Hand-over after the visit to a maker of small power supplies and LED boards

They solder connectors and wire leads by hand and cannot keep trained people. They want a desktop gantry soldering robot that feeds its own cored wire and runs unattended between loadings. Two dealers will stock it too: plan on 300 a year.

**Work**
- Tip travel 300 x 300 x 100 mm, including the place where the tip is cleaned between joints.
- 500 mm/s across the work, 300 mm/s vertically.
- Jig and boards weigh up to 15 kg and stand up to 75 mm high. Their jigs bolt down with M4 on a 40 mm grid.
- The iron must come at a joint from any side. Its lean is set by hand, 25 to 45 degrees from upright.
- Return to a joint within 0.05 mm.
- Boards may lie 2 mm high. The tip must still press with no more than 5 N.
- Tip at up to 390 °C, earthed.
- 1 mm wire from 750 g reels (69 mm diameter, 58 mm wide), fed at up to 40 mm/s. It must notice an empty reel or a jam.

**Place**
- Bench space 750 x 750 mm, under a shelf at 950 mm. Two people lift it, so 70 kg at most.
- 110 or 230 V mains, 550 W connected load. Shop air of 3 to 6 bar in 4 mm tube.
- Indoors, with flux fumes and solder splashes, two shifts a day.
- Electrical equipment to EN 60204-1. The hot iron must not drop when power fails or someone hits the stop.

**Money**
Works cost under 2,500 euros. We are a small machine builder: no single tool may cost more than about 3,000 euros, and two fitters assemble everything with hand tools.

**Design reasoning**

## What the work asks of each axis

The worst case across the work is a 15 kg jig at 500 mm/s. With 2.3 kg allowed for table and carriage, 17.3 kg moves. At 3 m/s² that takes 52 N and reaches full speed in 0.17 s over 42 mm, which suits a 300 mm stroke.

Vertically about 2 kg moves (slide, turning motor, shaft and iron). The load is small, but it is hot and must not fall.

## Who moves: table or bridge

| Choice | Taken | Alternative | Why it loses |
|---|---|---|---|
| Layout | Table runs front to back under a fixed bridge; head crosses the bridge | Moving bridge | Almost 20 kg of columns, beam and head moves even for an empty jig, and both sides must be driven in step |
| Linear drive | Toothed belt, 60 mm a turn | Ball screw, 5 mm lead | 500 mm/s needs 6,000 rpm, against 500 rpm with the belt |
| Wire reel | On the head | On the turning shaft | 0.785 kg at 100 mm radius asks 0.49 N m in a 0.1 s ramp; the small motor holds 0.42 |
| Frame | Aluminium extrusions | Welded steel | Warps, needs milling after welding, and is heavier to lift |

## One belt drive, used three times

X, Y and Z share a 56 mm stepper, a 20-tooth pulley, a 15 mm belt, the idler slide, clamp and home sensor. The motor holds 1.2 N m: 1.2 / 0.00955 = 126 N at the belt. I count on about half when running, 60 N.

- **Y:** 52 N needed, 60 N there; the rest is for friction.
- **X:** the head with all it carries is about 8.5 kg; 5 m/s² takes 43 N.
- **Z:** 20 N of weight leaves 40 N to accelerate 2 kg.

A full step is 0.3 mm; 32 microsteps make 0.009 mm. The cost aim rules out encoders, which means that a lost step goes unseen until the next homing. That stays open: how often an unattended run must home again is still to be settled.

Rubber buffers end the strokes. A loaded table at full speed carries 0.5 x 17.3 x 0.5² = 2.2 J, which two buffers of 90 N/mm absorb in about 5 mm, before any push from the motor.

## Keeping the frame true

The Y rails lie on a steel bed, 120 x 10 mm, screwed to two cross bars 270 mm apart. Under 170 N at mid-span the bed alone, with its rail seats cut, sags 0.04 mm; the rails stiffen it further.

The beam is 100 mm high and 98.5 mm deep, with two miniature rails 58 mm apart. Even with the head's whole 83 N taken at the shaft, 109 mm ahead, each rail sees 83 x 109 / 58 = 156 N of pull or push, besides its share of the weight; one carriage is rated at 4.61 kN.

Each belt axis has a master rail against a milled shoulder, and the carriage lines up the other where there are two. Dowels of 5 mm locate cross bars, columns and beam, and bring bed and head back to their places after service.

## A hot iron that turns, leans and gives

The shaft hangs from two 6001 bearings, 38 mm between centres, with the tip some 330 mm below the lower one. Play of 0.01 mm across the bearings would be 0.09 mm at the tip. The inner spacer sleeve is therefore 0.14 mm shorter than the outer, and the shaft nut preloads the bearings.

A 42 mm stepper turns the shaft directly. With an estimated 0.0015 kg m², a 0.1 s ramp to 360°/s takes 0.094 N m of the 0.2 N m available.

A slotted arc centred on the shaft's line sets the lean from 20 to 52°. The iron rides on a 7 mm rail and gives 5 mm along its axis, which is 3.1 mm of height at 52°. Its spring of 0.1 N/mm adds 0.3 to 0.8 N to the iron's own weight.

The Z motor has a power-off brake: 1 N m / 9.55 mm = 105 N against 20 N.

## Pushing soft wire

Two 18.6 mm rollers, 19 mm apart, close to 0.4 mm. Gears tie them together, so both drive the wire. At 320°/s they feed 52 mm/s. One switch feels the wire above the rollers; another trips when a jam pushes the sprung outlet down. A tube leads to a needle beside the tip; a micrometer shifts it along the iron.

## Materials and processes at 300 a year

The tool limit rules out moulds and die-casting tools. Seven extrusion sections are the only shaped tooling, and they bring ledges, grooves and screw walls without milling.

| Pieces | Material | Process and its demand |
|---|---|---|
| Base profiles, columns, beam, beam's front cover, Y cover | 6063-T6 | Extruded, sawn, milled where needed; constant section |
| Cross bars, Y bed | S235 | Bright flat bar; rail seats and holes of the bed in one set-up |
| Carriages, plates, table, arc, iron and feeder blocks | 6061-T6 | Milled; inner corners rounded for the cutter |
| Decks, bottom plate, controller sides, cleaner's box and dross tray | DC01 | Laser-cut, bent where needed; one thickness per piece |
| Electrics tray | Galvanised DX51D | Laser-cut, tapped |
| Head cover, caps, Y end plates, beam's rear cover, cleaner's base, controller panels | 5052-H32 | Laser-cut; head cover bent |
| Chain and feeder brackets, home flags | Stainless 304 | Laser-cut, bent where needed |
| Shaft, feed rollers | C45 | Turned, chromed or nickelled |
| Iron body, nut, tip sleeve | Stainless 303 | Turned; stands heat and flux |
| Feed gears | Brass C360 | Hobbed |

Bought: motors, drivers, rails, belts, pulleys, bearings, sensors, 24 V supply, induction heater with its generator and tips, valve, drag chain and pendant.

## Power, stop and leads

The supply gives 24 V, 14.6 A; the motors' rated phase currents add up to 3 x 2.8 + 2 x 1.5 = 11.4 A. One contact of the stop button feeds the brake, the drivers' relay and the heater's enable, so at a stop none waits for the processor.

Leads climb the left column and cross to the head in a drag chain, in screened cables. The iron's lead and the wire tube hang outside the shaft, so its turn is limited to one revolution. One core of that lead earths the tip.

## Building and servicing it

1. Pin the base, fit the electrics from below, and wire it from above.
2. Set the finished Y drive on its pins; bolt the finished beam between the columns.
3. Add the head, slide, shaft unit and chain.
4. Slide in the decks; fit carriage, cover and table.
5. Add feeder, iron, tip cleaner and controller; thread the wire and test.

For service inside the base, cleaner, table, Y cover with its end plates and Y carriage come off first. Then the decks lift out of their grooves, and four screws release the Y stage. The dross tray lifts out by hand.

## Check against the brief

| Target | Verdict |
|---|---|
| 300 a year | Met for the pieces by the processes chosen; no moulds needed. Open for assembly. For two fitters it means over one machine a working day: their hours aren't worked out yet. Clinch nuts and weld studs must come ready fitted, as hand tools don't set them |
| 300 x 300 x 100 mm travel | Met at nominal sizes only, with nothing to spare: table and slide just touch their buffers at the ends. A long buffer would cut the stroke, so carriage and slide must be shortened by its tolerance. The cleaner takes the left of X: at one iron angle about 210 mm of width stays clear for tall work |
| 500 and 300 mm/s, 15 kg | Force suffices on paper for X and Z. Y's 8 N for friction rests on an estimate; pull and friction are to be tested. A ramp of 2 m/s² would need only 35 N |
| M4 on 40 mm grid | Met, 20 holes |
| 75 mm high work | Met: 83 mm under the raised tip at 20° lean, the worst |
| Any side; 25 to 45° lean | Lean met: 20 to 52°. Any side met in the middle, missed near the edges: at 45° the tip stands 39 mm beside the shaft's line, so it reaches the outer 39 mm from some sides only, and 39 + 40 = 79 mm at the left, where the controller stands in the leaning iron's way. All sides would take strokes of 300 + 2 x 39 = 378 mm and 40 mm more room at the left: 665 + 78 + 40 = 783 mm of width with the controller at the side, against the bench's 750. Question to the buyer: will some sides do there? |
| 0.05 mm return | To be tested; 1 N sideways bends the shaft about 0.02 mm at the tip |
| 5 N with a board 2 mm high | Not shown, to be tested: the result is too near 5 N for an estimate, so the iron must be weighed and its lead's drag measured. Estimate 3 to 3.5 N along the iron, and more straight down the further it leans: (3 + 0.1 x 2.8) / cos 45° = 4.6 N. A cushion spring of 0.29 N/mm with the same preload would make that 5.4 N |
| 390 °C, earthed tip | Earth path provided; temperature to be tested |
| 1 mm wire, 40 mm/s, empty and jam signals | Met: 52 mm/s, two switches |
| 750 x 750 x 950 mm | Met: about 665 x 650 x 861 mm with controller, pendant, plugs and reel |
| 70 kg | Open: 60 kg is a budget; the pieces' masses must be added up |
| Mains, 550 W | Voltages met; the supply's range switch is set before the decks go in. Connected load missed: the ratings add up to 350 + 200 W, which losses take past 550 W; the draw with losses is to be tested. The 24 V supply must be smaller, sized by what the drivers draw at full acceleration |
| Air 3 to 6 bar, 4 mm tube | Met: valve rated 8 bar |
| No dropping iron | Met by the brake when the stop is hit: 105 N against 20 N. Unproven when power fails: the drivers may let go before the brake closes, and the drop until then needs a sum. Missed if the belt breaks: the brake acts through it, so the iron would fall. Springs between head and slide must pull up with more than 20 N, so that it rises instead; their life and room have to be worked out |
| EN 60204-1; two shifts in fumes | To be tested; beyond covers and wipers nothing is sealed. The risk assessment must first show whether one stop contact and one relay are enough, and the lives of belts, rails and leads must be calculated |
| 2,500 euros; 3,000 euros a tool | Not costed: parts, labour and the seven dies need prices before release; the shared drive, open-loop steppers and extrusions serve it |

Some limits rest on software. The shaft has no hard stop, so at the ends of its turn the card relies on the side it last stored. If that is wrong, the lead winds up: a second sensor is needed, and isn't in the model yet. Within 40 mm of X's left end the card must also keep a strongly leaning iron from turning into the controller or column, and everywhere it must keep the iron out of table and cleaner.

The model that follows has neither the smaller supply, nor the springs that lift the slide, nor wider strokes. Release waits for the first two, and for the buyer's answer on the edges, which sets the frame's size; the other changes and sums left open above come before it too. The drivers are measured on the first machine before the supply is picked.

design.py (build123d, millimetres) builds the pieces and their assembly, and ends with product, the parts list, where each made piece names the folder of its shop programs. Its other words: bodies: what moves as one, the first standing still; joins: how the copies of a body hold; joints: a tree, each at 0 in the pose drawn; stops: copies that meet at the end of a range; couples: gears, screws, belts and cables; springs: their two ends; cables: drawn only; order: each copy with the way it comes from, and how far; show: about six seconds of the product at work; slings: cloth or cord fast to two bodies; bends: pressed aside as the other moves; carries: the load of its use; yearly: how many are made in a year; spec: the ratings, loads, sizes and flows of such a product; drives: what moves each axis; tools: tool points with their payload; tolerances: datums, sizes and fits that matter, by piece. Part 1 of 5:

FILE: design.py
import math
from functools import cache
from typing import NamedTuple

from build123d import *


X, Y, Z = (1, 0, 0), (0, 1, 0), (0, 0, 1)
LEFT, FRONT, DOWN = (-1, 0, 0), (0, -1, 0), (0, 0, -1)
SIDES = (-1, 1)
CUT = Mode.SUBTRACT
STANDING = (Align.CENTER, Align.CENTER, Align.MIN)

# ISO metric screws: coarse pitch, clearance hole, socket head's diameter, key
PITCH = {2: 0.4, 3: 0.5, 4: 0.7, 5: 0.8, 6: 1.0, 8: 1.25, 10: 1.5}
CLEARANCE = {2: 2.4, 3: 3.4, 4: 4.5, 5: 5.5, 6: 6.6, 8: 9}
CAP_HEAD = {2: 3.8, 3: 5.5, 4: 7, 5: 8.5, 6: 10}
COUNTERBORE = {2: 4.3, 3: 6, 4: 8, 5: 9.5, 6: 11}
KEY = {2: 1.5, 3: 2.5, 4: 3, 5: 4, 6: 5}
CAP, BUTTON, SUNK, GRUB, HEX = "ISO4762", "ISO7380", "ISO10642", "ISO4026", "ISO4017"
NUT = {3: (5.5, 2.4), 4: (7, 3.2)}  # ISO 4032: flats, height
WASHER = {4: (4.3, 9, 0.8), 5: (5.3, 10, 1)}  # ISO 7089: bore, diameter, thickness
TOOTHED = (4.3, 8, 0.5)  # DIN 6798 A, M4
CLINCH_HOLE = 4.2  # self-clinching nut M3
DOWEL_D, DOWEL_TIGHT, DOWEL_SLIP = 5, 4.98, 5.02  # ISO 2338 pins and their reamed holes
RAIL_W, SEAT_DEEP, SEAT_PLAY = 15, 1.5, 0.5  # milled rail seats
JACK_X = 12.5  # D-sub shell size E: its two jack posts
LINK_D, IRON_PLUG_D = 12, 16  # GX12 for the link and GX16 for the iron, so that neither plug fits the other's socket

# Base
HALF_W, HALF_D = 230, 290
FOOT_H, DECK_Z = 15, 130
SIDE_FRONT, SIDE_REAR = -227, 272  # ends of the side profiles
SIDE_WALL, SIDE_TOP = 8, 26
SIDE_IN = HALF_W - SIDE_WALL
T_SLOT_X, T_SLOT_W = 216.5, 6.4  # slot 6 for M4 slot nuts
GROOVE = (125.9, 128.4)  # takes the deck
GROOVE_DEEP = 4
PANEL_Y, PANEL_WALL = -270, 3
NOSE_Z = (74, 98)
SLOPE = 37
SLOPE_TOP = -HALF_D + (DECK_Z - NOSE_Z[1]) / math.tan(math.radians(SLOPE))
SHEET, CAP_T, BEND_R = 2, 1.5, 2
BRACKET_T, BRACKET_R = 3, 4
LEDGE_Z = (71, 79)  # carries the cross bars
BAR_W, BAR_H, BAR_L, BAR_Y = 40, 20, 440, (-120, 150)
TRAY_Z, TRAY_T = 23, 3
TRAY_TOP = TRAY_Z + TRAY_T
FEET = [(s * 210, y, FOOT_H) for s in SIDES for y in (-170, 215)]
CONTROL_X = [-83 + 50 * k for k in range(6)]  # four buttons, the stop, the start button
ROCKER_X, ROCKER_Z, PENDANT_PORT_X = (56, 135), 38.5, -139
ROCKER_CUT = (30.2, 22.2)  # KCD4 rocker switch
REAR_Z, INLET_X, FAN_X, SERIAL_X, LINK_X = 70, 155, 95, -70, -110
AIR_X, AIR_Z = (-160, -140), 40
RISER_Z, RISER_D = 50, 28  # cable way from the base into the left column

# Electrics on the tray
SUPPLY_AT, RELAY_AT, VALVE_AT, STRIP_AT, EARTH_AT = (125, 75), (100, -170), (-85, 205), (0, -55), (125, 220)
DRIVER_AT = {"x": (-116, 118), "y": (4, 118), "z": (-116, 38), "r": (-116, -42), "feed": (4, 38)}  # no screw or plug lies under a cross bar
CARD_AT, CARD_L, CARD_W, CARD_T, CARD_INSET = (-80, -133), 160, 100, 1.6, 5
SPACER_H = 6
EARTH_BAR_H, EARTH_BAR_SCREW, EARTH_WAY_PITCH = 9, 34, 7
DECK_EARTH_X = 130  # a stud under each deck
CARD_Z = TRAY_TOP + SPACER_H
TRAY_POSTS = [(s * 180, y) for s in SIDES for y in (-205, -100, 205)]
CARD_HOLES = [(a * (CARD_L / 2 - CARD_INSET), b * (CARD_W / 2 - CARD_INSET)) for a in SIDES for b in SIDES]
CARD_PLUGS = {
    **{name: (x, 41) for name, x in (("x", -60), ("z", -44), ("r", -28), ("y", -12), ("feed", 4), ("x home", 19), ("y home", 33), ("head", 54))},
    **{name: (x, -41) for name, x in (("pendant", -60), ("panel", -39), ("feed switch", -23), ("serial", 4.5), ("link", 19), ("valve", 32), ("fan", 58))},
    **{name: (x, -42) for name, x in (("stop", -10), ("brake", 45))},
    "power": (69, -18), "relay": (71, -30),
}

# Belt drive of X, Y and Z: u from motor to idler, v across, w up from the plate
BELT_PITCH, BELT_W, TEETH = 3, 15, 20  # HTD 3M
PITCH_R = TEETH * BELT_PITCH / (2 * math.pi)
BELT_BACK, BELT_LAND, BELT_TOOTH = 0.8, 0.38, 1.15
BELT_LOW, DRIVE_PLATE, CLAMP_TOP = 2, 10, 20
LONG_SPAN, SHORT_SPAN = 399, 180
NEMA23_BOLTS, NEMA23_PILOT, NEMA17_BOLTS, NEMA17_PILOT = 47.14, 38.1, 31, 22
SLIDE_T, SLIDE_SLOTS = 8, (15, -16)
CLAMP_L, CLAMP_V, CLAMP_SCREW_V, CLAMP_SCREW_U = 30, (0, 18.4), 14.4, 9
GRIP_V, GRIP_W = (0.8, 8.8), (5.3, 17.3)  # it passes over the home sensor's foot when a buffer gives
GRIP_GROOVES, GRIP_GROOVE_D, GRIP_FLOOR = 10, 2, 8.07  # the belt's teeth bottom in the grooves
CLAMP_GAP = 2.05  # from the grooves' floor to the clamp's face: it squeezes even a thin belt
BUFFER_D, BUFFER_L, BUFFER_STUD = 10, 10, 6  # Z: short and hard, as the slide has little room to overrun
STOP_D, STOP_L, STOP_STUD = 15, 15, 10  # X and Y: a pair at each end takes the carriage from full speed in 4 and 5.5 mm
SENSOR_U, SENSOR_V, SENSOR_WAY = 20, 0.3, (42, -3)
TRAVEL, LIFT = 300, 100

# Y axis
Y_MID, TABLE_Y = 22.5, 72.5
Y_HALF = 247.5  # half the length of bed and cover
Y_COVER_W, Y_COVER_TOP = 120, 158
BED_Z = LEDGE_Z[1] + BAR_H + DRIVE_PLATE
Y_RAIL_X, Y_RAIL_L, Y_BLOCK_Y, Y_RAIL_H = 36, 440, 31.5, 28
CARRIAGE_Z, CARRIAGE_T, CARRIAGE_L = BED_Z - SEAT_DEEP + Y_RAIL_H, 8, 104
UPSTAND_X = (63, 72)
TABLE_W, TABLE_L, TABLE_T, TABLE_Z, TABLE_GRID = 200, 145, 10, 180, 40
END_BLOCK_T, Y_BUFFER_X, Y_BUFFER_Z = 15, 9.5, 136
BED_SCREW_X = 52

# Bridge
COLUMN_W, COLUMN_D, COLUMN_Y, COLUMN_WALL = 30, 100, 208, 5
COLUMN_FRONT = COLUMN_Y - COLUMN_D / 2
BEAM_H, BEAM_TOP, COLUMN_CAP_T = 100, 603, 4
BEAM_Z = BEAM_TOP - BEAM_H / 2
BEAM_BACK = COLUMN_FRONT + COLUMN_D - CAP_T
WEB_Y, SEAT_Y, BOLT_Y, BOLT_Z = 177, 173, 27, 41
X_RAIL_Z, X_RAIL_L, X_BLOCK_X, MINI_H = 29, 440, 38.5, 16
FASCIA_Y, FASCIA_T, FASCIA_Z = 135, 2.5, (511, 590)
FASCIA_SCREW_X, FASCIA_SCREW_Z = 254.5, (535, 566)
CARRIAGE_FEET = (498, 508), (598, 607)  # below and above the fascia
X_BUFFERS = [(SEAT_Y - MINI_H - STOP_D / 2, sum(FASCIA_Z) / 2 + s * 20) for s in SIDES]  # on the fascia's spacers
BEAM_PORT, BEAM_PORT_D = (COLUMN_Y, BEAM_Z - 34), 18  # cable way from the left column into the beam
CHAIN_PITCH, CHAIN_H, CHAIN_W, CHAIN_START = 20, 18, 36, -181
CHAIN_LINKS = (14, 7, 9)  # lower run, joints of the bend, upper run

# Head, about its own middle
HEAD_X, HEAD_W, HEAD_FRONT, HEAD_Z, HEAD_BEVEL, COVER_T = -92, 122, 40, (484, 820), 10, 1.5
HEAD_IN = HEAD_W / 2 - COVER_T
SPACER_X = TRAVEL / 2 + HEAD_IN + 0.5 + STOP_L  # inner face of the fascia's spacers
BACK_Y, END_T = 112, 6
BACK_REAR = BACK_Y + DRIVE_PLATE
BACK_PIN_X = -12  # the back plate's dowels, between two of the floor's screws
SHAFT_X, SHAFT_Y, SHAFT_D, SHAFT_END = -25, 64, 15, 412
Z_UP = 30
Z_MOTOR, Z_CLAMP_U = (30, 785), 81
Z_RAIL_L, Z_RAIL_Z, Z_BLOCK_Z = 250, 620, (590, 690)
SLIDE_BACK = BACK_Y + SEAT_DEEP - MINI_H
SLIDE_FACE = SLIDE_BACK - 9.5
HOUSING_Z, HOUSING_EAR, HOUSING_LIP = (566, 612), 21, 2
BEARING, BEARING_SEAT = (12, 28, 8), 27.98  # 6001, seats N7
SLEEVE_Z = (HOUSING_Z[0] + BEARING[2], HOUSING_Z[1] - BEARING[2])  # between the bearings
SLEEVE_SHORT, SLEEVE_BAND = 0.14, 0.02  # the inner sleeve is so much shorter, and each length is held so close
DISC_Z, COUPLING_Z, R_MOTOR_Z, ANGLE_T = 620, 632, 668, 4
SHAFT_FLAT, LEAD_IN, VANE_R = 5, 0.3, 18.5
HEAD_PORT, HEAD_PORT_D, HEAD_STRIP = (-28, 775), 14, (-5, 715)  # cable way and terminal strip on the back plate

# Iron, about the arc's centre: s along the iron, t across it
ARC_Z, TILT = 285, 32
ARC_R, ARC_SLOT_R, ARC_ROWS, ARC_Y = (107, 132), 119.5, (111, 128), (30, 38)
ARC_ENDS, ARC_SLOT, ARC_STEP = (-28, 42), (-25, 17), 10
CLAMP_W, CLAMP_Z, HANGER_Y, HANGER_ANGLE = 37, (152, 167), 24, 5
IRON_W, IRON_D, IRON_BLOCK_S, IRON_SLIDE_Y, CUSHION = 34, 16, 58, (10, 16), 5
IRON_SLIDE_S, IRON_SEAT_S, IRON_CLAMP_S = (25, 76), (100, 106), (55, 65)
TIP_S, SLEEVE_S, TIP_COLLAR_S, SOCKET_S = -55, -36, (-34.5, -33), (45, 72)
NEEDLE_T, NEEDLE_AT, NEEDLE_LEAN, NEEDLE_L, NEEDLE_TRAVEL = -30, (-40, -33.5), 49, (-35, 46), 13
SWIVEL_ARM, SWIVEL_HALF, SWIVEL_ROOM, SWIVEL_SWING = 8, 5, 5.5, (-4, 22)  # the pivot lies beside the needle, under the block's shoulder
SWIVEL_AT = (NEEDLE_AT[0] + SWIVEL_ARM * math.cos(math.radians(NEEDLE_LEAN)), NEEDLE_AT[1] + SWIVEL_ARM * math.sin(math.radians(NEEDLE_LEAN)))
NEEDLE_BLOCK_S = (SWIVEL_AT[1] + SWIVEL_ROOM, -14)
NEEDLE_AIM = 16  # swung in so far, with the micrometer at mid travel, 6 mm of wire meet the tip's flank 3 mm above its point

# Feeder, about the drive roller on the body's face
FEEDER_AT = (-107.5, 86, 698)
FEED_BODY_X, FEED_BODY_Z, FEED_BODY_T = (-38.5, 23.5), (-44, 33), 12
ROLLER_D, GEAR_MODULE, GEAR_TEETH, GEAR_W = 18.6, 1, 19, 3  # the rollers close to 0.4, for wire of 0.6 to 1.2
GEAR_TIP_D = 21.3  # long teeth, which keep a pair in contact while the thickest wire parts the rollers
ROLLER_RELIEF, ROLLER_SCREW = (16, 1), 6.4  # the relief clears the other gear's tips
ROLLER_GAP = GEAR_MODULE * GEAR_TEETH
WIRE_X, WIRE_Y = -ROLLER_GAP / 2, -8.5
LEVER_PIVOT, LEVER_X, LEVER_SPRING_Z, LEVER_SWING, PIN_SEAT = (-26.5, 26), (-31, -22), -20, 3, 3.98
LEVER_PIN_L, LEVER_BORE, LEVER_STOP_Z = 20, 4.04, -38
SPOOL_AT, SPOOL_D, SPOOL_L = (-7.5, 128), 69, 58
PAD_T = 5  # strip and foot under the microswitches
SWITCH_AT = [(4.8, 70), (6.3, -27)]
INLET_WALL, INLET_Z = -6.6, (70, 76, 83.5, 88)  # what backs the wire at the upper switch: lug, window, eye
OUTLET_Z, JAM_TRAVEL = (-39, -19), 4

# Tip cleaner, heater controller, pendant
CLEANER_X, CLEANER_Y, CLEANER_Z = (-183, -128), (26, 150), (136, 233)
CLEANER_LIP, CLEANER_HOOD = 200, 122
LINER_T, LINER_FRONT, LINER_FLOOR, LINER_RIM, LINER_PLAY = 1.5, 46, 168, 195, 0.5  # it lifts out behind the nozzle
LINER_LEGS = [(sum(CLEANER_X) / 2 + s * 20.5, y, CLEANER_Z[0] + SHEET) for s in SIDES for y in (60, 130)]
POST_AT, POST_Z, NOZZLE_AT, CLEANER_PORT, TUBE_HOLE = (-157, 22), 193, (-166, 231), (-170, 157), 7
NOZZLE_HALF, NOZZLE_STUD, NOZZLE_DIP = 7, 9, 20  # the jet points down, under the hood
CASE_W, CASE_D, CASE_H, CASE_T, CASE_AT = 120, 216, 295, 1.5, (-320, 125, 251.5)
CASE_SCREWS = [(s * 53, z) for s in SIDES for z in (-138, 38, 138)]
CASE_MOUNTS = [(COLUMN_Y - BOLT_Y - CASE_AT[1], z) for z in (-100, 0, 100)]
DISPLAY_AT, KEYS_AT, CASE_ROCKER = (0, 83), [(x, 43) for x in (-20, 0, 20)], (29, -39)
CASE_INLET, CASE_SOCKETS = (22, -105), [(-20, 122), (20, 122)]  # mains, signal and iron
CASE_EARTH, SIDE_EARTH, REAR_EARTH = (40, -110), (-60, -128), (-25, -20)  # a stud in front and sides, the earth bar on the rear
STUD_FLANGE = 1
PENDANT_AT, PENDANT_T = (222, COLUMN_FRONT, DECK_Z), 32


def frame(origin, x_dir=X, z_dir=Z):
    return Plane(origin, x_dir=x_dir, z_dir=z_dir).location


def pointing(origin, z_dir):
    return frame(origin, Y if abs(z_dir[0]) > 0.5 else X, z_dir)


BASE = Location()
TABLE = Location((0, TABLE_Y, 0))
HEAD = Location((HEAD_X, 0, 0))
ARC = HEAD * Location((SHAFT_X, SHAFT_Y, ARC_Z))
IRON = ARC * Location((0, 0, 0), (0, TILT, 0))
FEEDER = HEAD * Location(FEEDER_AT)
CASE = Location(CASE_AT)
PENDANT = Location(PENDANT_AT)
PANEL = Location((0, (SLOPE_TOP - HALF_D) / 2, (DECK_Z + NOSE_Z[1]) / 2), (SLOPE, 0, 0))
NEEDLE = IRON * Location((NEEDLE_AT[0], 0, NEEDLE_AT[1]), (0, -NEEDLE_LEAN, 0))
NOZZLE = Location((NOZZLE_AT[0], POST_AT[1], NOZZLE_AT[1]), (-90 - NOZZLE_DIP, 0, 0))
DRIVE = {
    "x": frame((-200, WEB_Y, BEAM_Z), X, FRONT),
    "y": frame((0, Y_MID + 200, BED_Z), FRONT, Z),
    "z": HEAD * frame((Z_MOTOR[0], BACK_Y, Z_MOTOR[1]), DOWN, FRONT),
}
SPAN = {"x": LONG_SPAN, "y": LONG_SPAN, "z": SHORT_SPAN}
IDLER = {a: DRIVE[a] * Location((SPAN[a], 0, 0)) for a in DRIVE}
CLAMP = {a: DRIVE[a] * Location((u, 0, 0)) for a, u in (("x", 200 + HEAD_X), ("y", Y_MID + 200 - TABLE_Y), ("z", Z_CLAMP_U))}
SENSOR = {**{a: DRIVE[a] * Location((SENSOR_U, SENSOR_V, 0)) for a in DRIVE}, "r": HEAD * frame((SHAFT_X, SLIDE_FACE, DISC_Z + 0.5), X, FRONT)}
CARRIES = {"x": "frame", "y": "frame", "z": "head", "r": "slide"}
MOVES = {"x": "head", "y": "table", "z": "slide"}
Y_ENDS = [Location((0, Y_MID, 0), (0, 0, turn)) for turn in (0, 180)]
SPINDLE = HEAD * Location((SHAFT_X, SHAFT_Y, 0))


def row(count, pitch, middle=0):
    return [middle + (k - (count - 1) / 2) * pitch for k in range(count)]


def square(pitch):
    return [(a * pitch / 2, b * pitch / 2) for a in SIDES for b in SIDES]


def polar(radius, angle):
    """x and z of a place on the arc, the angle counted from the vertical."""
    return radius * math.sin(math.radians(angle)), radius * math.cos(math.radians(angle))


def chain_joints():
    """Each pin of the drag chain: x, z and the heading of the link that starts there."""
    low, bend, high = CHAIN_LINKS
    x, z, pins = CHAIN_START, BEAM_TOP + CHAIN_H / 2, []
    for heading in [0] * low + [180 * k / bend for k in range(1, bend)] + [180] * (high + 1):
        pins.append((x, z, heading))
        x, z = x + CHAIN_PITCH * math.cos(math.radians(heading)), z + CHAIN_PITCH * math.sin(math.radians(heading))
    return pins


CHAIN_END_X, CHAIN_END_Z, _ = chain_joints()[-1]
CHAIN_SHELF = CHAIN_END_Z - CHAIN_H / 2


class Fix(NamedTuple):
    """A set of like screws: the way that their shanks point, and where their heads bear, in a frame; with a grip, they end in nuts."""

    kind: str
    d: float
    length: float
    way: tuple
    at: list
    frame: Location = BASE
    body: str = "frame"
    grip: float = 0

    @property
    def size(self):
        return f"{self.kind} M{self.d}x{self.length}"

    def places(self, seen_from=BASE):
        return [seen_from.inverse() * self.frame * pointing(p, tuple(-c for c in self.way)) for p in self.at]


# Screws and nuts on moving links, set screws, shoulder screws and the shaft nut go in with medium threadlocker, which is not drawn
FIX = {
    "bars": Fix(CAP, 6, 30, DOWN, [(s * 184, y + e, LEDGE_Z[1] + BAR_H) for s in SIDES for y in BAR_Y for e in (-10, 10)]),
    "bed": Fix(CAP, 6, 16, DOWN, [(s * BED_SCREW_X, y, BED_Z - 6.5) for s in SIDES for y in BAR_Y]),
    "y rails": Fix(CAP, 4, 16, DOWN, [(s * Y_RAIL_X, y, BED_Z - SEAT_DEEP + 9.7) for s in SIDES for y in row(8, 60, Y_MID)]),
    "y blocks": Fix(CAP, 4, 12, DOWN, [(s * Y_RAIL_X + a, e * Y_BLOCK_Y + b, CARRIAGE_Z + CARRIAGE_T) for s in SIDES for e in SIDES for a, b in square(26)], TABLE, "table"),
    "table": Fix(CAP, 5, 12, DOWN, [(s * sum(UPSTAND_X) / 2, e * 29, TABLE_Z - 5.5) for s in SIDES for e in SIDES], TABLE, "table"),
    "bottom": Fix(BUTTON, 4, 8, Z, [(s * 210, y, FOOT_H) for s in SIDES for y in (-205, -50, 100, 250)] + [(s * 100, y, FOOT_H) for s in SIDES for y in (-248, 279)]),
    "tray": Fix(BUTTON, 4, 16, Z, [(x, y, FOOT_H) for x, y in TRAY_POSTS], grip=TRAY_TOP - FOOT_H),
    "supply": Fix(BUTTON, 4, 6, Z, [(SUPPLY_AT[0] + a * 25, SUPPLY_AT[1] + b * 75, TRAY_Z) for a in SIDES for b in SIDES]),
    "drivers": Fix(CAP, 3, 6, DOWN, [(x + s * 56, y, TRAY_TOP + 3) for x, y in DRIVER_AT.values() for s in SIDES]),
    "gear": Fix(CAP, 3, 6, DOWN, [(x + s * a, y + s * b, TRAY_TOP + 3) for (x, y), a, b in ((RELAY_AT, 30, 0), (VALVE_AT, 0, 20), (STRIP_AT, 44, 0)) for s in SIDES]),
    "earth": Fix(CAP, 4, 16, DOWN, [(EARTH_AT[0] + s * EARTH_BAR_SCREW, EARTH_AT[1], TRAY_TOP + EARTH_BAR_H + TOOTHED[2]) for s in SIDES], grip=TRAY_T + EARTH_BAR_H + TOOTHED[2]),
    "front earth": Fix(CAP, 4, 6, FRONT, [(195, -277, 78.5)]),
    "rear earth": Fix(CAP, 4, 8, Y, [(180, SIDE_REAR - 1, 21.5)]),
    "side earth": Fix(CAP, 4, 8, X, [(175, 200, sum(LEDGE_Z) / 2)]),
    "card": Fix(CAP, 3, 12, DOWN, [(CARD_AT[0] + x, CARD_AT[1] + y, CARD_Z + CARD_T) for x, y in CARD_HOLES]),
    "inlet": Fix(CAP, 3, 10, FRONT, [(INLET_X + s * 20, HALF_D + 3, REAR_Z) for s in SIDES], grip=3 + PANEL_WALL),
    "fan": Fix(SUNK, 4, 35, FRONT, [(FAN_X + a, HALF_D, REAR_Z + b) for a, b in square(50)], grip=PANEL_WALL + 25),
    "x rails": Fix(CAP, 3, 12, Y, [(x, SEAT_Y - 5.5, BEAM_Z + s * X_RAIL_Z) for s in SIDES for x in row(11, 40)]),
    "x blocks": Fix(CAP, 3, 10, Y, [(e * X_BLOCK_X + a * 10, SEAT_Y - MINI_H - 6.5, BEAM_Z + s * X_RAIL_Z + b * 12.5) for e in SIDES for s in SIDES for a in SIDES for b in SIDES], HEAD, "head"),
    "beam lid": Fix(BUTTON, 3, 8, FRONT, [(x, BEAM_BACK + CAP_T, BEAM_Z + s * 46) for s in SIDES for x in row(3, 200)]),
    "fascia": Fix(CAP, 4, 30, Y, [(s * FASCIA_SCREW_X, FASCIA_Y, z) for s in SIDES for z in FASCIA_SCREW_Z]),
    "chain foot": Fix(BUTTON, 4, 10, DOWN, [(CHAIN_START - 18, COLUMN_Y + s * 8, BEAM_TOP + 4) for s in SIDES]),
    "chain head": Fix(BUTTON, 4, 12, DOWN, [(CHAIN_END_X - HEAD_X - 18, COLUMN_Y + s * 8, CHAIN_SHELF + 4) for s in SIDES], HEAD, "head", 4 + BRACKET_T),
    "chain bracket": Fix(CAP, 4, 12, FRONT, [(x, BACK_REAR + BRACKET_T, 672) for x in (-10, 10)], HEAD, "head"),
    "head strip": Fix(CAP, 3, 6, FRONT, [(HEAD_STRIP[0] + s * 44, BACK_REAR + 3, HEAD_STRIP[1]) for s in SIDES], HEAD, "head"),
    "back plate": Fix(CAP, 4, 16, Y, [(s * 50, BACK_Y + 4.5, z) for s in SIDES for z in (sum(foot) / 2 for foot in CARRIAGE_FEET)], HEAD, "head"),
    "z rail": Fix(CAP, 3, 12, Y, [(SHAFT_X, BACK_Y + SEAT_DEEP - 5.5, z) for z in row(6, 40, Z_RAIL_Z)], HEAD, "head"),
    "z blocks": Fix(CAP, 3, 8, Y, [(SHAFT_X + a * 12.5, SLIDE_BACK - 4.5, z + b * 10) for z in Z_BLOCK_Z for a in SIDES for b in SIDES], HEAD, "slide"),
    "housing": Fix(CAP, 4, 45, Y, [(SHAFT_X + s * HOUSING_EAR, SLIDE_FACE - 37, z) for s in SIDES for z in (576, 598)], HEAD, "slide"),
    "bearing": Fix(BUTTON, 4, 6, DOWN, [(s * 17, 0, HOUSING_Z[1]) for s in SIDES], SPINDLE, "slide"),  # their heads keep the upper bearing down
    "angle": Fix(CAP, 4, 12, Y, [(SHAFT_X + s * 17, SLIDE_FACE - ANGLE_T, 648) for s in SIDES], HEAD, "slide"),
    "r motor": Fix(CAP, 3, 8, Z, [(SHAFT_X + a, SHAFT_Y + b, R_MOTOR_Z - ANGLE_T) for a, b in square(NEMA17_BOLTS)], HEAD, "slide"),
    "head floor": Fix(SUNK, 4, 16, Z, [(x, BACK_Y + DRIVE_PLATE / 2, HEAD_Z[0]) for x in row(3, 29)], HEAD, "head"),
    "head roof": Fix(SUNK, 4, 16, DOWN, [(x, BACK_Y + DRIVE_PLATE / 2, HEAD_Z[1]) for x in (-48, -8)], HEAD, "head"),
    "cover left": Fix(BUTTON, 3, 8, X, [(-HEAD_W / 2, BACK_Y + DRIVE_PLATE / 2, z) for z in (520, 640, 795)], HEAD, "head"),
    "cover right": Fix(BUTTON, 3, 8, LEFT, [(HEAD_W / 2, BACK_Y + DRIVE_PLATE / 2, z) for z in (520, 640, 740)], HEAD, "head"),
    "lead clip": Fix(BUTTON, 3, 10, LEFT, [(HEAD_W / 2 + 1.5, BACK_Y + DRIVE_PLATE / 2, 496)], HEAD, "head"),
    "feeder": Fix(CAP, 4, 12, X, [(-HEAD_W / 2 - BRACKET_T, BACK_Y + DRIVE_PLATE / 2, z) for z in (672, 728)], HEAD, "head"),
    "feed body": Fix(BUTTON, 4, 10, FRONT, [(x, FEED_BODY_T + BRACKET_T, z) for x, z in ((-12, -32), (3, -32), (15, 28))], FEEDER, "head"),
    "feed motor": Fix(CAP, 3, 12, Y, [(a, 3.5, b) for a, b in square(NEMA17_BOLTS)], FEEDER, "head"),
    "strip": Fix(CAP, 4, 12, Y, [(-3.5, -PAD_T - WASHER[4][2], 28)], FEEDER, "head"),
    "wire post": Fix(CAP, 5, 5, Y, [(-4.5, -PAD_T - WASHER[5][2], 52)], FEEDER, "head"),
    "switches": Fix(CAP, 2, 10, Y, [(x, -PAD_T - 6.4, z + s * 4.75) for x, z in SWITCH_AT for s in SIDES], FEEDER, "head"),
    "outlet": Fix(CAP, 3, 12, FRONT, [(15.5, 8, z) for z in (-24, -35)], FEEDER, "head"),
    "roller": Fix(GRUB, 3, 6, DOWN, [(0, -ROLLER_SCREW, 8)], FEEDER, "feed roller"),
    "spindle": Fix(BUTTON, 5, 10, FRONT, [(SPOOL_AT[0], FEED_BODY_T + BRACKET_T, SPOOL_AT[1])], FEEDER, "head"),
    "shaft clamp": Fix(CAP, 4, 30, LEFT, [(13, -13.5, sum(CLAMP_Z) / 2)], ARC, "shaft"),
    "hanger": Fix(CAP, 4, 16, FRONT, [(s * 12, ARC_Y[0], sum(CLAMP_Z) / 2) for s in SIDES], ARC, "shaft"),
    "arc": Fix(CAP, 4, 20, Y, [(x, HANGER_Y, z) for x, z in (polar(ARC_SLOT_R, s * HANGER_ANGLE) for s in SIDES)], ARC, "shaft"),
    "iron plate": Fix(CAP, 3, 12, Y, [(t, HANGER_Y, s) for t, s in (polar(r, e * ARC_STEP / 2) for r in ARC_ROWS for e in SIDES)], IRON, "arc"),
    "iron rail": Fix(CAP, 2, 6, Y, [(0, HANGER_Y - 2.5, s) for s in row(3, 15, IRON_BLOCK_S)], IRON, "arc"),
    "iron block": Fix(CAP, 2, 6, Y, [(a * 6, IRON_SLIDE_Y[1] - 3.8, IRON_BLOCK_S + b * 6.5) for a in SIDES for b in SIDES], IRON, "iron"),
    "iron clamp": Fix(CAP, 3, 25, Y, [(s * 12.5, -IRON_SLIDE_Y[0], sum(IRON_CLAMP_S) / 2) for s in SIDES], IRON, "iron"),
    "ring": Fix(CAP, 3, 10, Z, [(s * 11, sum(IRON_SLIDE_Y) / 2, IRON_SLIDE_S[0] - 4) for s in SIDES], IRON, "iron"),
    "holder": Fix(CAP, 3, 10, FRONT, [(t, IRON_SLIDE_Y[1], 49.5) for t in (-35.5, -22.5)], IRON, "iron"),
    "micrometer": Fix(GRUB, 3, 4, Y, [(NEEDLE_T, -8, 49.5)], IRON, "iron"),
    "socket": Fix(GRUB, 3, 4, FRONT, [(0, 8.2, SOCKET_S[1] - 3.5)], IRON, "iron"),
    "needle arm": Fix(GRUB, 3, 4, Y, [(NEEDLE_T, -6.5, sum(NEEDLE_BLOCK_S) / 2)], IRON, "needle"),
    "swivel": Fix(CAP, 3, 16, Y, [(SWIVEL_AT[0], -SWIVEL_HALF, SWIVEL_AT[1])], IRON, "needle"),
    "needle": Fix(GRUB, 3, 4, X, [(-6.5, 0, 0)], NEEDLE, "swivel"),
    "cleaner plate": Fix(SUNK, 4, 12, DOWN, [(-T_SLOT_X, y, CLEANER_Z[0]) for y in (70, 125)]),
    "cleaner": Fix(BUTTON, 3, 6, Y, [(-138, CLEANER_Y[0], 146)], grip=SHEET),
    "post foot": Fix(CAP, 3, 16, Y, [(POST_AT[0] + s * 8, CLEANER_Y[0] - 10, POST_Z) for s in SIDES], grip=10 + SHEET),
    "post": Fix(GRUB, 3, 4, Y, [(POST_AT[0], POST_AT[1] - 6.5, POST_Z)]),
    "nozzle": Fix(GRUB, 3, 4, LEFT, [(POST_AT[0] + 6.5, POST_AT[1], NOZZLE_AT[1])]),
    "case": Fix(CAP, 4, 8, X, [(CASE_W / 2 - CASE_T, y, z) for y, z in CASE_MOUNTS], CASE),
    "case front": Fix(BUTTON, 3, 6, Y, [(x, -CASE_D / 2 - SHEET, z) for x, z in CASE_SCREWS], CASE),
    "case rear": Fix(BUTTON, 3, 6, FRONT, [(x, CASE_D / 2 + SHEET, z) for x, z in CASE_SCREWS], CASE),
    "case inlet": Fix(CAP, 3, 8, FRONT, [(CASE_INLET[0] + s * 20, CASE_D / 2 + SHEET + 3, CASE_INLET[1]) for s in SIDES], CASE, grip=3 + SHEET),
    "case earth": Fix(BUTTON, 4, 16, FRONT, [(REAR_EARTH[0], CASE_D / 2 + SHEET + TOOTHED[2], REAR_EARTH[1] + s * EARTH_BAR_SCREW) for s in SIDES], CASE, grip=SHEET + EARTH_BAR_H + TOOTHED[2]),
    "generator": Fix(BUTTON, 4, 6, X, [(-CASE_W / 2, -y, z) for y, z in CASE_MOUNTS], CASE),
}
for name, s in (("left", -1), ("right", 1)):
    inward = (-s, 0, 0)
    FIX |= {
        f"{name} nose": Fix(BUTTON, 4, 10, inward, [(s * (HALF_W + CAP_T), y, z) for y, z in ((-262.5, 21.5), (-283, 80), (-236, 122.5))]),
        f"{name} tail": Fix(BUTTON, 4, 10, inward, [(s * (HALF_W + CAP_T), y, z) for y, z in ((281, 22), (282, 123.5))]),
        f"{name} front cap": Fix(BUTTON, 4, 8, inward, [(s * (HALF_W + CAP_T), -215, z) for z in (45, 100)]),
        f"{name} rear cap": Fix(BUTTON, 4, 8, inward, [(s * (HALF_W + CAP_T), 265, z) for z in (45, 100)]),
        f"{name} column": Fix(CAP, 6, 16, inward, [(s * (HALF_W + COLUMN_WALL), COLUMN_Y + e * BOLT_Y, z) for e in SIDES for z in (40, 100)]),
        f"{name} beam": Fix(CAP, 6, 16, inward, [(s * (HALF_W + COLUMN_WALL), COLUMN_Y + e * BOLT_Y, BEAM_Z + k * BOLT_Z) for e in SIDES for k in SIDES]),
        f"{name} column cap": Fix(SUNK, 4, 12, DOWN, [(s * (HALF_W + 16), COLUMN_Y + e * 42, BEAM_TOP + COLUMN_CAP_T) for e in SIDES]),
    }
for name, end in zip(("rear", "front"), Y_ENDS):
    FIX |= {
        f"{name} end block": Fix(CAP, 5, 35, DOWN, [(s * 20, Y_HALF - END_BLOCK_T / 2, BED_Z + 26) for s in SIDES], end),
        f"{name} end plate": Fix(BUTTON, 4, 8, FRONT, [(s * 45, Y_HALF + SHEET, 137) for s in SIDES], end),
        f"{name} y cover": Fix(BUTTON, 3, 8, FRONT, [(s * 56, Y_HALF + SHEET, Y_COVER_TOP - 4) for s in SIDES], end),
    }
for a, (top, length) in {"x": (26.5, 12), "y": (CARRIAGE_Z + CARRIAGE_T - BED_Z, 25), "z": (24, 10)}.items():
    FIX |= {
        f"{a} motor": Fix(CAP, 5, 14, Z, [(u, v, -DRIVE_PLATE - 5) for u, v in square(NEMA23_BOLTS)], DRIVE[a], CARRIES[a]),
        f"{a} pulley": Fix(GRUB, 4, 4, FRONT, [(0, 7.5, -3.2)], DRIVE[a], f"{a} pulley"),
        f"{a} idler": Fix(CAP, 5, 20, DOWN, [(0, 0, 12)], IDLER[a], CARRIES[a]),
        f"{a} tensioner": Fix(HEX, 4, 16, Z, [(u, 0, -DRIVE_PLATE - SLIDE_T) for u in SLIDE_SLOTS], IDLER[a], CARRIES[a]),
        f"{a} jack": Fix(GRUB, 4, 8, LEFT, [(SLIDE_SLOTS[0] + 10, 0, -DRIVE_PLATE - SLIDE_T / 2)], IDLER[a], CARRIES[a]),
        f"{a} clamp": Fix(CAP, 3, length, DOWN, [(s * CLAMP_SCREW_U, CLAMP_SCREW_V, top) for s in SIDES], CLAMP[a], MOVES[a]),
        f"{a} grip": Fix(SUNK, 3, 10, DOWN, [(s * 6, sum(GRIP_V) / 2, CLAMP_TOP) for s in SIDES], CLAMP[a], MOVES[a]),
        f"{a} flag": Fix(BUTTON, 3, 5, Y, [(u, GRIP_V[0] - 1, 10.5) for u in (-12, 0)], CLAMP[a], MOVES[a]),
    }
for a in SENSOR:
    FIX[f"{a} sensor"] = Fix(BUTTON, 3, 8, DOWN, [(10, s * 3.5, 3) for s in SIDES], SENSOR[a], CARRIES[a])


class Dowels(NamedTuple):
    """A set of pins: the ends that are pressed in, the way that they stand out, and the copy that holds each."""

    length: float
    way: tuple
    at: list
    hosts: list
    frame: Location = BASE

    def places(self, seen_from=BASE):
        return [seen_from.inverse() * self.frame * pointing(p, self.way) for p in self.at]


# Pins square the frame, and bring the Y stage and the head back to their places after service
DOWELS = {
    "bars": Dowels(28, Z, [(s * 190, y, LEDGE_Z[0]) for s in SIDES for y in BAR_Y], ["Left side-1"] * 2 + ["Right side-1"] * 2),
    "bed": Dowels(16, Z, [(-BED_SCREW_X, y + 13, BED_Z - DRIVE_PLATE - 8) for y in BAR_Y], ["Cross bar-1", "Cross bar-2"]),
    "back plate": Dowels(16, FRONT, [(BACK_PIN_X, BACK_REAR + 8, sum(foot) / 2) for foot in CARRIAGE_FEET], ["X carriage-1"] * 2, HEAD),
}
for name, s in (("left", -1), ("right", 1)):
    end = s * (HALF_W - 7.5)
    DOWELS |= {
        f"{name} column": Dowels(12, (s, 0, 0), [(end, COLUMN_Y + e * BOLT_Y, z) for e, z in ((-1, 58), (1, 88))], [f"{name.title()} side-1"] * 2),
        f"{name} beam": Dowels(12, (s, 0, 0), [(end, WEB_Y + DRIVE_PLATE / 2, BEAM_Z + e * 32) for e in SIDES], ["Beam-1"] * 2),
    }


# Features that many pieces share


def block(x, y, z, mode=Mode.ADD):
    with Locations((sum(x) / 2, sum(y) / 2, sum(z) / 2)):
        Box(abs(x[1] - x[0]), abs(y[1] - y[0]), abs(z[1] - z[0]), mode=mode)


def boss(d, length, way, *starts, mode=Mode.ADD):
    with Locations(*[pointing(p, way) for p in starts]):
        Cylinder(d / 2, length, align=STANDING, mode=mode)


def bore(d, depth, way, *starts):
    boss(d, depth, way, *starts, mode=CUT)


def drilled(d, depth, way, start):
    """A blind hole that ends in the drill's point."""
    bore(d, depth, way, start)
    with Locations(pointing(start, way) * Location((0, 0, depth))):
        Cone(d / 2, 0, 0.3 * d, align=STANDING, mode=CUT)


def thread(d, depth, way, *starts):
    """A blind tapped hole, drilled two pitches deeper than its thread."""
    bore(d, depth, way, *starts)
    bore(round(d - PITCH[d], 1), depth + 2 * PITCH[d], way, *starts)


def sink(places, d, depth, start=0):
    with Locations(*[p * Location((0, 0, -start), (180, 0, 0)) for p in places]):
        Cylinder(d / 2, depth, align=STANDING, mode=CUT)


def passed(*names, within=BASE, recess=0):
    """Clearance holes for these screws, countersunk for flat heads, counterbored by the recess."""
    for fix in (FIX[n] for n in names):
        places = fix.places(within)
        sink(places, CLEARANCE[fix.d], fix.length)
        if recess:
            sink(places, COUNTERBORE[fix.d], recess, -recess)
        if fix.kind == SUNK:
            with Locations(*[p * Location((0, 0, 0), (180, 0, 0)) for p in places]):
                Cone(1.12 * fix.d, fix.d / 2, 0.62 * fix.d, align=STANDING, mode=CUT)


def tapped(*names, within=BASE, through=0):
    """Threads for these screws: blind, or out through a wall that ends this far under the heads."""
    for fix in (FIX[n] for n in names):
        depth = through or fix.length + 2 * PITCH[fix.d]
        sink(fix.places(within), fix.d, depth)
        if not through:
            sink(fix.places(within), round(fix.d - PITCH[fix.d], 1), depth + 2 * PITCH[fix.d])


def pinned(d, *names, within=BASE, span=None):
    """Reamed holes through a piece, over a span counted from the pins' pressed ends."""
    for pins in (DOWELS[n] for n in names):
        start, end = span or (0, pins.length)
        with Locations(*[p * Location((0, 0, start)) for p in pins.places(within)]):
            Cylinder(d / 2, end - start, align=STANDING, mode=CUT)


def rail_seat(middle, master):
    """Across a rail's seat. The master rail is pressed against the first flank; the other is lined up by the carriage."""
    return middle - RAIL_W / 2 - SEAT_PLAY * (not master), middle + RAIL_W / 2 + SEAT_PLAY


def lead_in(d, way, *mouths):
    with Locations(*[pointing(p, way) for p in mouths]):
        Cone(d / 2 + LEAD_IN, d / 2, LEAD_IN, align=STANDING, mode=CUT)


def outline(corners):
    """A sketch through corners (a, b), or (a, b, radius) where they are rounded."""
    with BuildSketch(mode=Mode.PRIVATE) as sketch:
        Polygon(*[c[:2] for c in corners], align=None)
        for a, b, radius in (c for c in corners if len(c) == 3):
            fillet(sketch.vertices().sort_by_distance((a, b, 0))[0], radius)
    return sketch.sketch


def rounded(a, b, radius):
    return outline([(a[0], b[0], radius), (a[1], b[0], radius), (a[1], b[1], radius), (a[0], b[1], radius)])


def slot(start, end, width):
    with BuildSketch(mode=Mode.PRIVATE) as sketch:
        SlotCenterPoint(((start[0] + end[0]) / 2, (start[1] + end[1]) / 2), end, width)
    return sketch.sketch


def prism(sketch, way, span, mode=Mode.ADD):
    """Extrudes a sketch along X (drawn in y, z), Y (in x, z) or Z (in x, y)."""
    plane = {X: Plane.YZ.offset(span[0]), Y: Plane.XZ.offset(-span[0]), Z: Plane.XY.offset(span[0])}[way]
    extrude(plane * sketch, amount=span[1] - span[0], dir=way, mode=mode)


def turned(corners, mode=Mode.ADD):
    """Revolves a half section (radius, z) about z."""
    revolve(Plane.XZ * outline(corners), Axis.Z, mode=mode)


def bent(line, thickness, radius):
    """The section of bent sheet that lies to the left of a line along its outer face."""
    points = [Vector(*p) for p in line]
    ways = [(b - a).normalized() for a, b in zip(points, points[1:])]
    near, far = [], []
    for k, p in enumerate(points):
        before, after = ways[max(k - 1, 0)], ways[min(k, len(ways) - 1)]
        mitre = Vector(-(before + after).Y, (before + after).X) * (thickness / (1 + before.dot(after)))
        corner = 0 < k < len(ways)
        near.append((p.X, p.Y, radius + thickness)[: 2 + corner])
        far.append((p.X + mitre.X, p.Y + mitre.Y, radius)[: 2 + corner])
    return outline(near + far[::-1])


def mirrored(corners):
    """A symmetric outline from its right half."""
    return corners + [(-c[0], *c[1:]) for c in corners[::-1]]


# Base


def side_profile(s, name):
    lip, groove, top = HALF_W - SIDE_TOP, HALF_W - SIDE_TOP + GROOVE_DEEP, DECK_Z
    a, b = T_SLOT_X + T_SLOT_W / 2, T_SLOT_X - T_SLOT_W / 2
    section = [(HALF_W, FOOT_H), (HALF_W, top, 1), (a, top), (a, top - 2), (T_SLOT_X + 5.5, top - 2), (T_SLOT_X + 5.5, top - 7), (T_SLOT_X - 5.5, top - 7), (T_SLOT_X - 5.5, top - 2), (b, top - 2), (b, top),
               (lip, top), (lip, GROOVE[1]), (groove, GROOVE[1]), (groove, GROOVE[0]), (198, GROOVE[0]), (198, 118), (SIDE_IN, 118, 2), (SIDE_IN, LEDGE_Z[1]), (176, LEDGE_Z[1]), (176, LEDGE_Z[0]),
               (SIDE_IN, LEDGE_Z[0], 2), (SIDE_IN, 25, 2), (200, 25), (200, FOOT_H + SHEET), (SIDE_IN, FOOT_H + SHEET), (SIDE_IN, FOOT_H)]
    with BuildPart() as side:
        prism(outline([(s * c[0], *c[1:]) for c in section]), Y, (SIDE_FRONT, SIDE_REAR))
        tapped("bars", through=BAR_H + 8)
        tapped("bottom", through=SHEET + 8)
        tapped(f"{name} front cap", f"{name} rear cap", through=CAP_T + SIDE_WALL)
        tapped(f"{name} column", through=COLUMN_WALL + SIDE_WALL)
        pinned(DOWEL_TIGHT, "bars")
        pinned(DOWEL_TIGHT, f"{name} column", span=(-0.5, SIDE_WALL))
        bore(8, 10, Z, *FEET)
        if s < 0:
            bore(RISER_D + 6, SIDE_WALL, X, (-HALF_W, COLUMN_Y, RISER_Z))
        else:
            tapped("side earth")
    return side.part


def make_left_side():
    return side_profile(-1, "left")


def make_right_side():
    return side_profile(1, "right")


def nose_line():
    return [(PANEL_Y, FOOT_H), (PANEL_Y, 66, 5), (-HALF_D, NOSE_Z[0], 4), (-HALF_D, NOSE_Z[1], 5), (SLOPE_TOP, DECK_Z, 5)]


def rocker_cut(x, z, upright=False):
    w, h = ROCKER_CUT[::-1] if upright else ROCKER_CUT
    return rounded((x - w / 2, x + w / 2), (z - h / 2, z + h / 2), 1.6)


def d_shell(x, z, grow=0):
    """D-subminiature shell, size E."""
    return outline([(x + s * (w + grow), z + h + math.copysign(grow, h), 2 + grow) for s, w, h in ((-1, 7.2, -4), (1, 7.2, -4), (1, 8.6, 4), (-1, 8.6, 4))])


def d_body(x, z, grow=0):
    """The rear of a size E socket, 19.3 x 10.7; grown by 0.6, its panel cut-out of 20.5 x 11.9."""
    return outline([(x + s * (w + grow), z + h + math.copysign(grow, h), 2.5 + grow) for s, w, h in ((-1, 8.4, -5.35), (1, 8.4, -5.35), (1, 10.1, 5.35), (-1, 10.1, 5.35))])


def inlet_cut(x, z):
    """IEC 60320 C14 with fuse drawer."""
    return rounded((x - 13.75, x + 13.75), (z - 16, z + 16), 2)


def make_front_profile():
    wall, nose, low = PANEL_Y + PANEL_WALL, -HALF_D + PANEL_WALL, FOOT_H + SHEET
    drop = PANEL_WALL * math.tan(math.radians(SLOPE / 2))
    inside = [(SIDE_FRONT - GROOVE_DEEP, DECK_Z), (SIDE_FRONT - GROOVE_DEEP, GROOVE[0]), (SIDE_FRONT, GROOVE[0]), (SIDE_FRONT, 118), (-241, 118, 2), (-241, DECK_Z - PANEL_WALL),
              (SLOPE_TOP + drop, DECK_Z - PANEL_WALL), (nose, NOSE_Z[1] - drop), (nose, 85), (-278, 85, 2), (-278, 72.4), (wall, 68), (wall, 26), (-257, 26), (-257, 23), (-240, 23), (-240, low), (wall, low), (wall, FOOT_H)]
    with BuildPart() as front:
        prism(outline(nose_line() + inside), X, (-HALF_W, HALF_W))
        for x in CONTROL_X:
            sink([PANEL * Location((x, 0, 0))], 22.3 if x == CONTROL_X[4] else 19.2, PANEL_WALL + 0.2)
        for cut in [rocker_cut(x, ROCKER_Z) for x in ROCKER_X] + [d_body(PENDANT_PORT_X, ROCKER_Z, 0.6)]:
            prism(cut, Y, (PANEL_Y, wall), CUT)
        bore(3, PANEL_WALL, Y, *[(PENDANT_PORT_X + s * JACK_X, PANEL_Y, ROCKER_Z) for s in SIDES])  # M3 for the jack posts
        tapped("bottom", through=SHEET + 6)
        tapped("left nose", "right nose", "front earth")
    return front.part


def make_rear_profile():
    wall, low = HALF_D - PANEL_WALL, FOOT_H + SHEET
    section = [(HALF_D, FOOT_H), (HALF_D, DECK_Z, 2), (SIDE_REAR + GROOVE_DEEP, DECK_Z), (SIDE_REAR + GROOVE_DEEP, GROOVE[0]), (SIDE_REAR, GROOVE[0]), (SIDE_REAR, 119),
               (wall, 119, 2), (wall, 26, 2), (SIDE_REAR, 26), (SIDE_REAR, low), (wall, low), (wall, FOOT_H)]
    vents = [slot((FAN_X + x, REAR_Z - h), (FAN_X + x, REAR_Z + h), 4.5) for x, h in zip(row(7, 7.5), (10, 17, 22, 24, 22, 17, 10))]
    with BuildPart() as rear:
        prism(outline(section), X, (-HALF_W, HALF_W))
        for cut in [inlet_cut(INLET_X, REAR_Z), d_body(SERIAL_X, REAR_Z, 0.6), *vents]:
            prism(cut, Y, (wall, HALF_D), CUT)
        bore(LINK_D + 0.2, PANEL_WALL, Y, (LINK_X, wall, REAR_Z), *[(x, wall, AIR_Z) for x in AIR_X])
        bore(3, PANEL_WALL, Y, *[(SERIAL_X + s * JACK_X, wall, REAR_Z) for s in SIDES])  # M3 for the jack posts
        passed("inlet", "fan")
        tapped("bottom", through=SHEET + 9)
        tapped("left tail", "right tail", "rear earth")
    return rear.part


def make_front_cap():
    with BuildPart() as cap:
        prism(outline(nose_line() + [(-205, DECK_Z, 2), (-205, FOOT_H, 2)]), X, (HALF_W, HALF_W + CAP_T))
        passed("right nose", "right front cap")
    return cap.part


def make_rear_cap():
    with BuildPart() as cap:
        prism(rounded((COLUMN_Y + COLUMN_D / 2 + 1, HALF_D), (FOOT_H, DECK_Z), 2), X, (HALF_W, HALF_W + CAP_T))
        passed("right tail", "right rear cap")
    return cap.part


def make_deck():
    """With the Y end plates off it slides inward out of its groove and lifts, on the slack of its earth wire."""
    play, top = 0.3, GROOVE[0] + SHEET
    inner, outer, half = Y_COVER_W / 2 + play, HALF_W - SIDE_TOP + GROOVE_DEEP - play, (SIDE_REAR - SIDE_FRONT) / 2 - play
    with BuildPart() as deck:
        prism(bent([(outer, top), (inner, top), (inner, BED_Z + 1)], SHEET, BEND_R), Y, (-half, half))  # flange
        prism(rounded((inner + 7, outer), (-half - GROOVE_DEEP, half + GROOVE_DEEP), 1), Z, (GROOVE[0], top))
    return deck.part


def make_cross_bar():
    own = Location((0, BAR_Y[0], 0))
    with BuildPart() as bar:
        block((-BAR_L / 2, BAR_L / 2), (-BAR_W / 2, BAR_W / 2), (LEDGE_Z[1], LEDGE_Z[1] + BAR_H))
        passed("bars", within=own)
        tapped("bed", within=own, through=BAR_H + DRIVE_PLATE)
        pinned(DOWEL_SLIP, "bars", within=own)
        pinned(DOWEL_TIGHT, "bed", within=own, span=(-BAR_H, BAR_H))
    return bar.part

def make_bottom_plate():
    with BuildPart() as plate:
        span = (FOOT_H, FOOT_H + SHEET)
        prism(rounded((0.5 - SIDE_IN, SIDE_IN - 0.5), (PANEL_Y + PANEL_WALL + 0.5, HALF_D - PANEL_WALL - 0.5), 2), Z, span)
        with BuildSketch(Plane.XY.offset(FOOT_H)):
            with Locations((0, -222)), GridLocations(14, 1, 21, 1):
                SlotOverall(28, 5, rotation=90)
        extrude(amount=SHEET, mode=CUT)
        passed("bottom", "tray")
        bore(CLEARANCE[8], SHEET, Z, *FEET, *[(x, y, FOOT_H) for x, y, _ in FIX["supply"].at])  # feet, and ways for a key to the supply's screws
    return plate.part


def make_tray():
    with BuildPart() as tray:
        prism(rounded((-190, 190), (-215, 255), 5), Z, (TRAY_Z, TRAY_TOP))
        passed("supply", "tray", "earth")
        tapped("drivers", "gear", "card", through=12)
    return tray.part


def make_motion_card():
    with BuildPart() as card:
        block((-CARD_L / 2, CARD_L / 2), (-CARD_W / 2, CARD_W / 2), (0, CARD_T))
        bore(3.2, CARD_T, Z, *[(x, y, 0) for x, y in CARD_HOLES])
    return card.part


# Belt drive


def drive_seat(a, within=BASE):
    """What a plate needs to carry the motor, the idler's slide and the home sensor."""
    sink([within.inverse() * DRIVE[a]], NEMA23_PILOT + 0.1, DRIVE_PLATE)
    extrude(within.inverse() * IDLER[a] * slot((-3, 0), (3, 0), 10.4), amount=-DRIVE_PLATE, mode=CUT)
    sink([within.inverse() * DRIVE[a] * Location((*SENSOR_WAY, 0))], 7, DRIVE_PLATE)
    tapped(f"{a} motor", within=within, through=5 + DRIVE_PLATE + 5)
    tapped(f"{a} tensioner", within=within, through=SLIDE_T + DRIVE_PLATE)
    tapped(f"{a} sensor", within=within, through=3 + DRIVE_PLATE)


def make_idler_slide():
    under = (-DRIVE_PLATE - SLIDE_T, -DRIVE_PLATE)
    with BuildPart() as slide:
        prism(rounded((-26, 28), (-11, 11), 2), Z, under)
        boss(10, DRIVE_PLATE + 0.5, Z, (0, 0, -DRIVE_PLATE))
        for u in SLIDE_SLOTS:
            prism(slot((u - 2.5, 0), (u + 2.5, 0), 4.5), Z, under, CUT)
        tapped("x idler", within=IDLER["x"])
        bore(4, 13, LEFT, (28, 0, sum(under) / 2))
    return slide.part


def make_belt_clamp():
    """It backs the belt. Two flat heads, driven from the carriage's side, locate the grip and draw it into the belt's teeth."""
    with BuildPart() as clamp:
        block((-CLAMP_L / 2, CLAMP_L / 2), CLAMP_V, (1, CLAMP_TOP))
        block((-CLAMP_L / 2, CLAMP_L / 2), (CLAMP_V[0], GRIP_FLOOR + CLAMP_GAP), (1, GRIP_W[1]), CUT)
        tapped("y clamp", within=CLAMP["y"])
        passed("y grip", within=CLAMP["y"])
    return clamp.part


def make_belt_grip():
    with BuildPart() as grip:
        block((-CLAMP_L / 2, CLAMP_L / 2), GRIP_V, GRIP_W)
        bore(GRIP_GROOVE_D, GRIP_W[1] - GRIP_W[0], Z, *[(u, GRIP_FLOOR + GRIP_GROOVE_D / 2, GRIP_W[0]) for u in row(GRIP_GROOVES, BELT_PITCH)])  # HTD 3M
        tapped("y grip", within=CLAMP["y"], through=CLAMP_TOP)
        tapped("y flag", within=CLAMP["y"])
    return grip.part


def make_home_flag():
    with BuildPart() as flag:
        prism(rounded((-33, 4.5), (GRIP_W[0], 15.7), 1), Y, (GRIP_V[0] - 1, GRIP_V[0]))
        passed("y flag", within=CLAMP["y"])
    return flag.part


# Y axis


Y_SEATS = [rail_seat(s * Y_RAIL_X, master=s < 0) for s in SIDES]


def make_y_bed():
    ends = (Y_MID - Y_HALF, Y_MID + Y_HALF)
    with BuildPart() as bed:
        block((-Y_COVER_W / 2, Y_COVER_W / 2), ends, (BED_Z - DRIVE_PLATE, BED_Z))
        for seat in Y_SEATS:
            block(seat, ends, (BED_Z - SEAT_DEEP, BED_Z), CUT)
        drive_seat("y")
        tapped("y rails", "rear end block", "front end block", through=40)
        passed("bed", recess=6.5)
        pinned(DOWEL_SLIP, "bed", span=(0, 2 * DRIVE_PLATE))
    return bed.part


def make_y_end_block():
    face = Y_HALF - END_BLOCK_T
    with BuildPart() as end:
        block((-52, 52), (face, Y_HALF), (BED_Z, 143))
        passed("rear end block", within=Y_ENDS[0], recess=8)
        tapped("rear end plate", within=Y_ENDS[0])
        bore(4, END_BLOCK_T, Y, *[(s * Y_BUFFER_X, face, Y_BUFFER_Z) for s in SIDES])  # M4 for the buffers
    return end.part


def make_y_end_plate():
    with BuildPart() as plate:
        prism(rounded((-Y_COVER_W / 2, Y_COVER_W / 2), (120, Y_COVER_TOP), 1.5), Y, (Y_HALF, Y_HALF + SHEET))
        passed("rear end plate", "rear y cover", within=Y_ENDS[0])
    return plate.part


def make_y_cover():
    half, top = Y_COVER_W / 2, Y_COVER_TOP
    with BuildPart() as cover:
        prism(outline(mirrored([(half, top, 1.5), (half, top - 11), (half - 2.5, top - 11), (half - 2.5, top - 8), (half - 7.5, top - 8, 1.5), (half - 7.5, top - 3, 1.5)])), Y, (Y_MID - Y_HALF, Y_MID + Y_HALF))
        tapped("rear y cover", "front y cover")
    return cover.part


def make_y_carriage():
    inner, outer = UPSTAND_X
    floor, under = CARRIAGE_Z + CARRIAGE_T, TABLE_Z - TABLE_T
    rib, nose = CLAMP_V[1], Y_HALF - END_BLOCK_T - STOP_L - TRAVEL / 2
    with BuildPart() as carriage:
        prism(outline(mirrored([(outer, CARRIAGE_Z), (outer, under), (inner, under), (inner, floor)])), Y, (-CARRIAGE_L / 2, CARRIAGE_L / 2))
        prism(outline(mirrored([(rib, -nose), (rib, -CARRIAGE_L / 2, 6.5), (inner, -CARRIAGE_L / 2), (inner, CARRIAGE_L / 2), (rib, CARRIAGE_L / 2, 6.5), (rib, nose)])), Z, (CARRIAGE_Z, floor))
        block((-rib, rib), (-nose, nose), (BED_Z + CLAMP_TOP, CARRIAGE_Z))  # the rib carries the belt clamp, and its ends meet the buffers
        passed("y blocks", "y clamp", within=TABLE)
        tapped("table", within=TABLE)
    return carriage.part


def make_table():
    with BuildPart() as table:
        prism(rounded((-TABLE_W / 2, TABLE_W / 2), (-TABLE_L / 2, TABLE_L / 2), 1), Z, (TABLE_Z - TABLE_T, TABLE_Z))
        with Locations((0, 0, TABLE_Z)), GridLocations(TABLE_GRID, TABLE_GRID, 5, 4):
            Hole(4 / 2)  # M4 for fixtures
        passed("table", within=TABLE, recess=5.5)
    return table.part


# Bridge


def column(s, name):
    near, far = s * HALF_W, s * (HALF_W + COLUMN_W)
    with BuildPart() as post:
        with BuildSketch(Plane.XY.offset(FOOT_H)):
            with Locations(((near + far) / 2, COLUMN_Y)):
                RectangleRounded(COLUMN_W, COLUMN_D, 1.5)
                with GridLocations(COLUMN_W - 10, COLUMN_D, 2, 2):
                    Rectangle(2, 1.6, mode=CUT)  # lines down the narrow faces
                with GridLocations(COLUMN_W, COLUMN_D - 20, 2, 2):
                    Rectangle(1.6, 2, mode=CUT)  # and down the broad ones
            with Locations((near + s * 16, COLUMN_Y)):  # three chambers
                RectangleRounded(22, 32, 2, mode=CUT)
                with Locations((0, -32), (0, 32)):
                    RectangleRounded(22, 26, 1, mode=CUT)
                with Locations((0, -43), (0, 43)):
                    RectangleRounded(8, 10, 3)
                with Locations((s * 10, -BOLT_Y), (s * 10, BOLT_Y)):
                    RectangleRounded(6, 20, 1.5)  # ribs for the controller's screws
        extrude(amount=BEAM_TOP - FOOT_H)
        for bolts in (FIX[f"{name} column"], FIX[f"{name} beam"]):
            sink(bolts.places(), CLEARANCE[6], COLUMN_WALL)
            sink(bolts.places(), COUNTERBORE[6], 8, COLUMN_WALL - COLUMN_W)
        tapped(f"{name} column cap")
        tapped("fascia", through=COLUMN_FRONT + 5.5 - FASCIA_Y)
        pinned(DOWEL_SLIP, f"{name} column", f"{name} beam", span=(0, 14))
        if s < 0:
            bore(RISER_D, COLUMN_WALL, LEFT, (near, COLUMN_Y, RISER_Z))
            bore(BEAM_PORT_D, COLUMN_WALL, LEFT, (near, *BEAM_PORT))
            tapped("case", through=CASE_T + 7)
        else:
            sink(FIX["x jack"].places(), 5.5, 40, -40)  # way for a key to the X belt's jack screw
    return post.part


def make_left_column():
    return column(-1, "left")


def make_right_column():
    return column(1, "right")


def cap_port(grow):
    """The cables' way out of the left column."""
    return slot((-HALF_W - 16, COLUMN_Y - 6), (-HALF_W - 16, COLUMN_Y + 6), 17 + 2 * grow)


def column_cap(s, name):
    with BuildPart() as cap:
        prism(rounded(sorted((s * HALF_W, s * (HALF_W + COLUMN_W))), (COLUMN_FRONT, COLUMN_FRONT + COLUMN_D), 1.5), Z, (BEAM_TOP, BEAM_TOP + COLUMN_CAP_T))
        passed(f"{name} column cap")
        if s < 0:
            prism(cap_port(0), Z, (BEAM_TOP, BEAM_TOP + COLUMN_CAP_T), CUT)
    return cap.part


def make_left_column_cap():
    return column_cap(-1, "left")
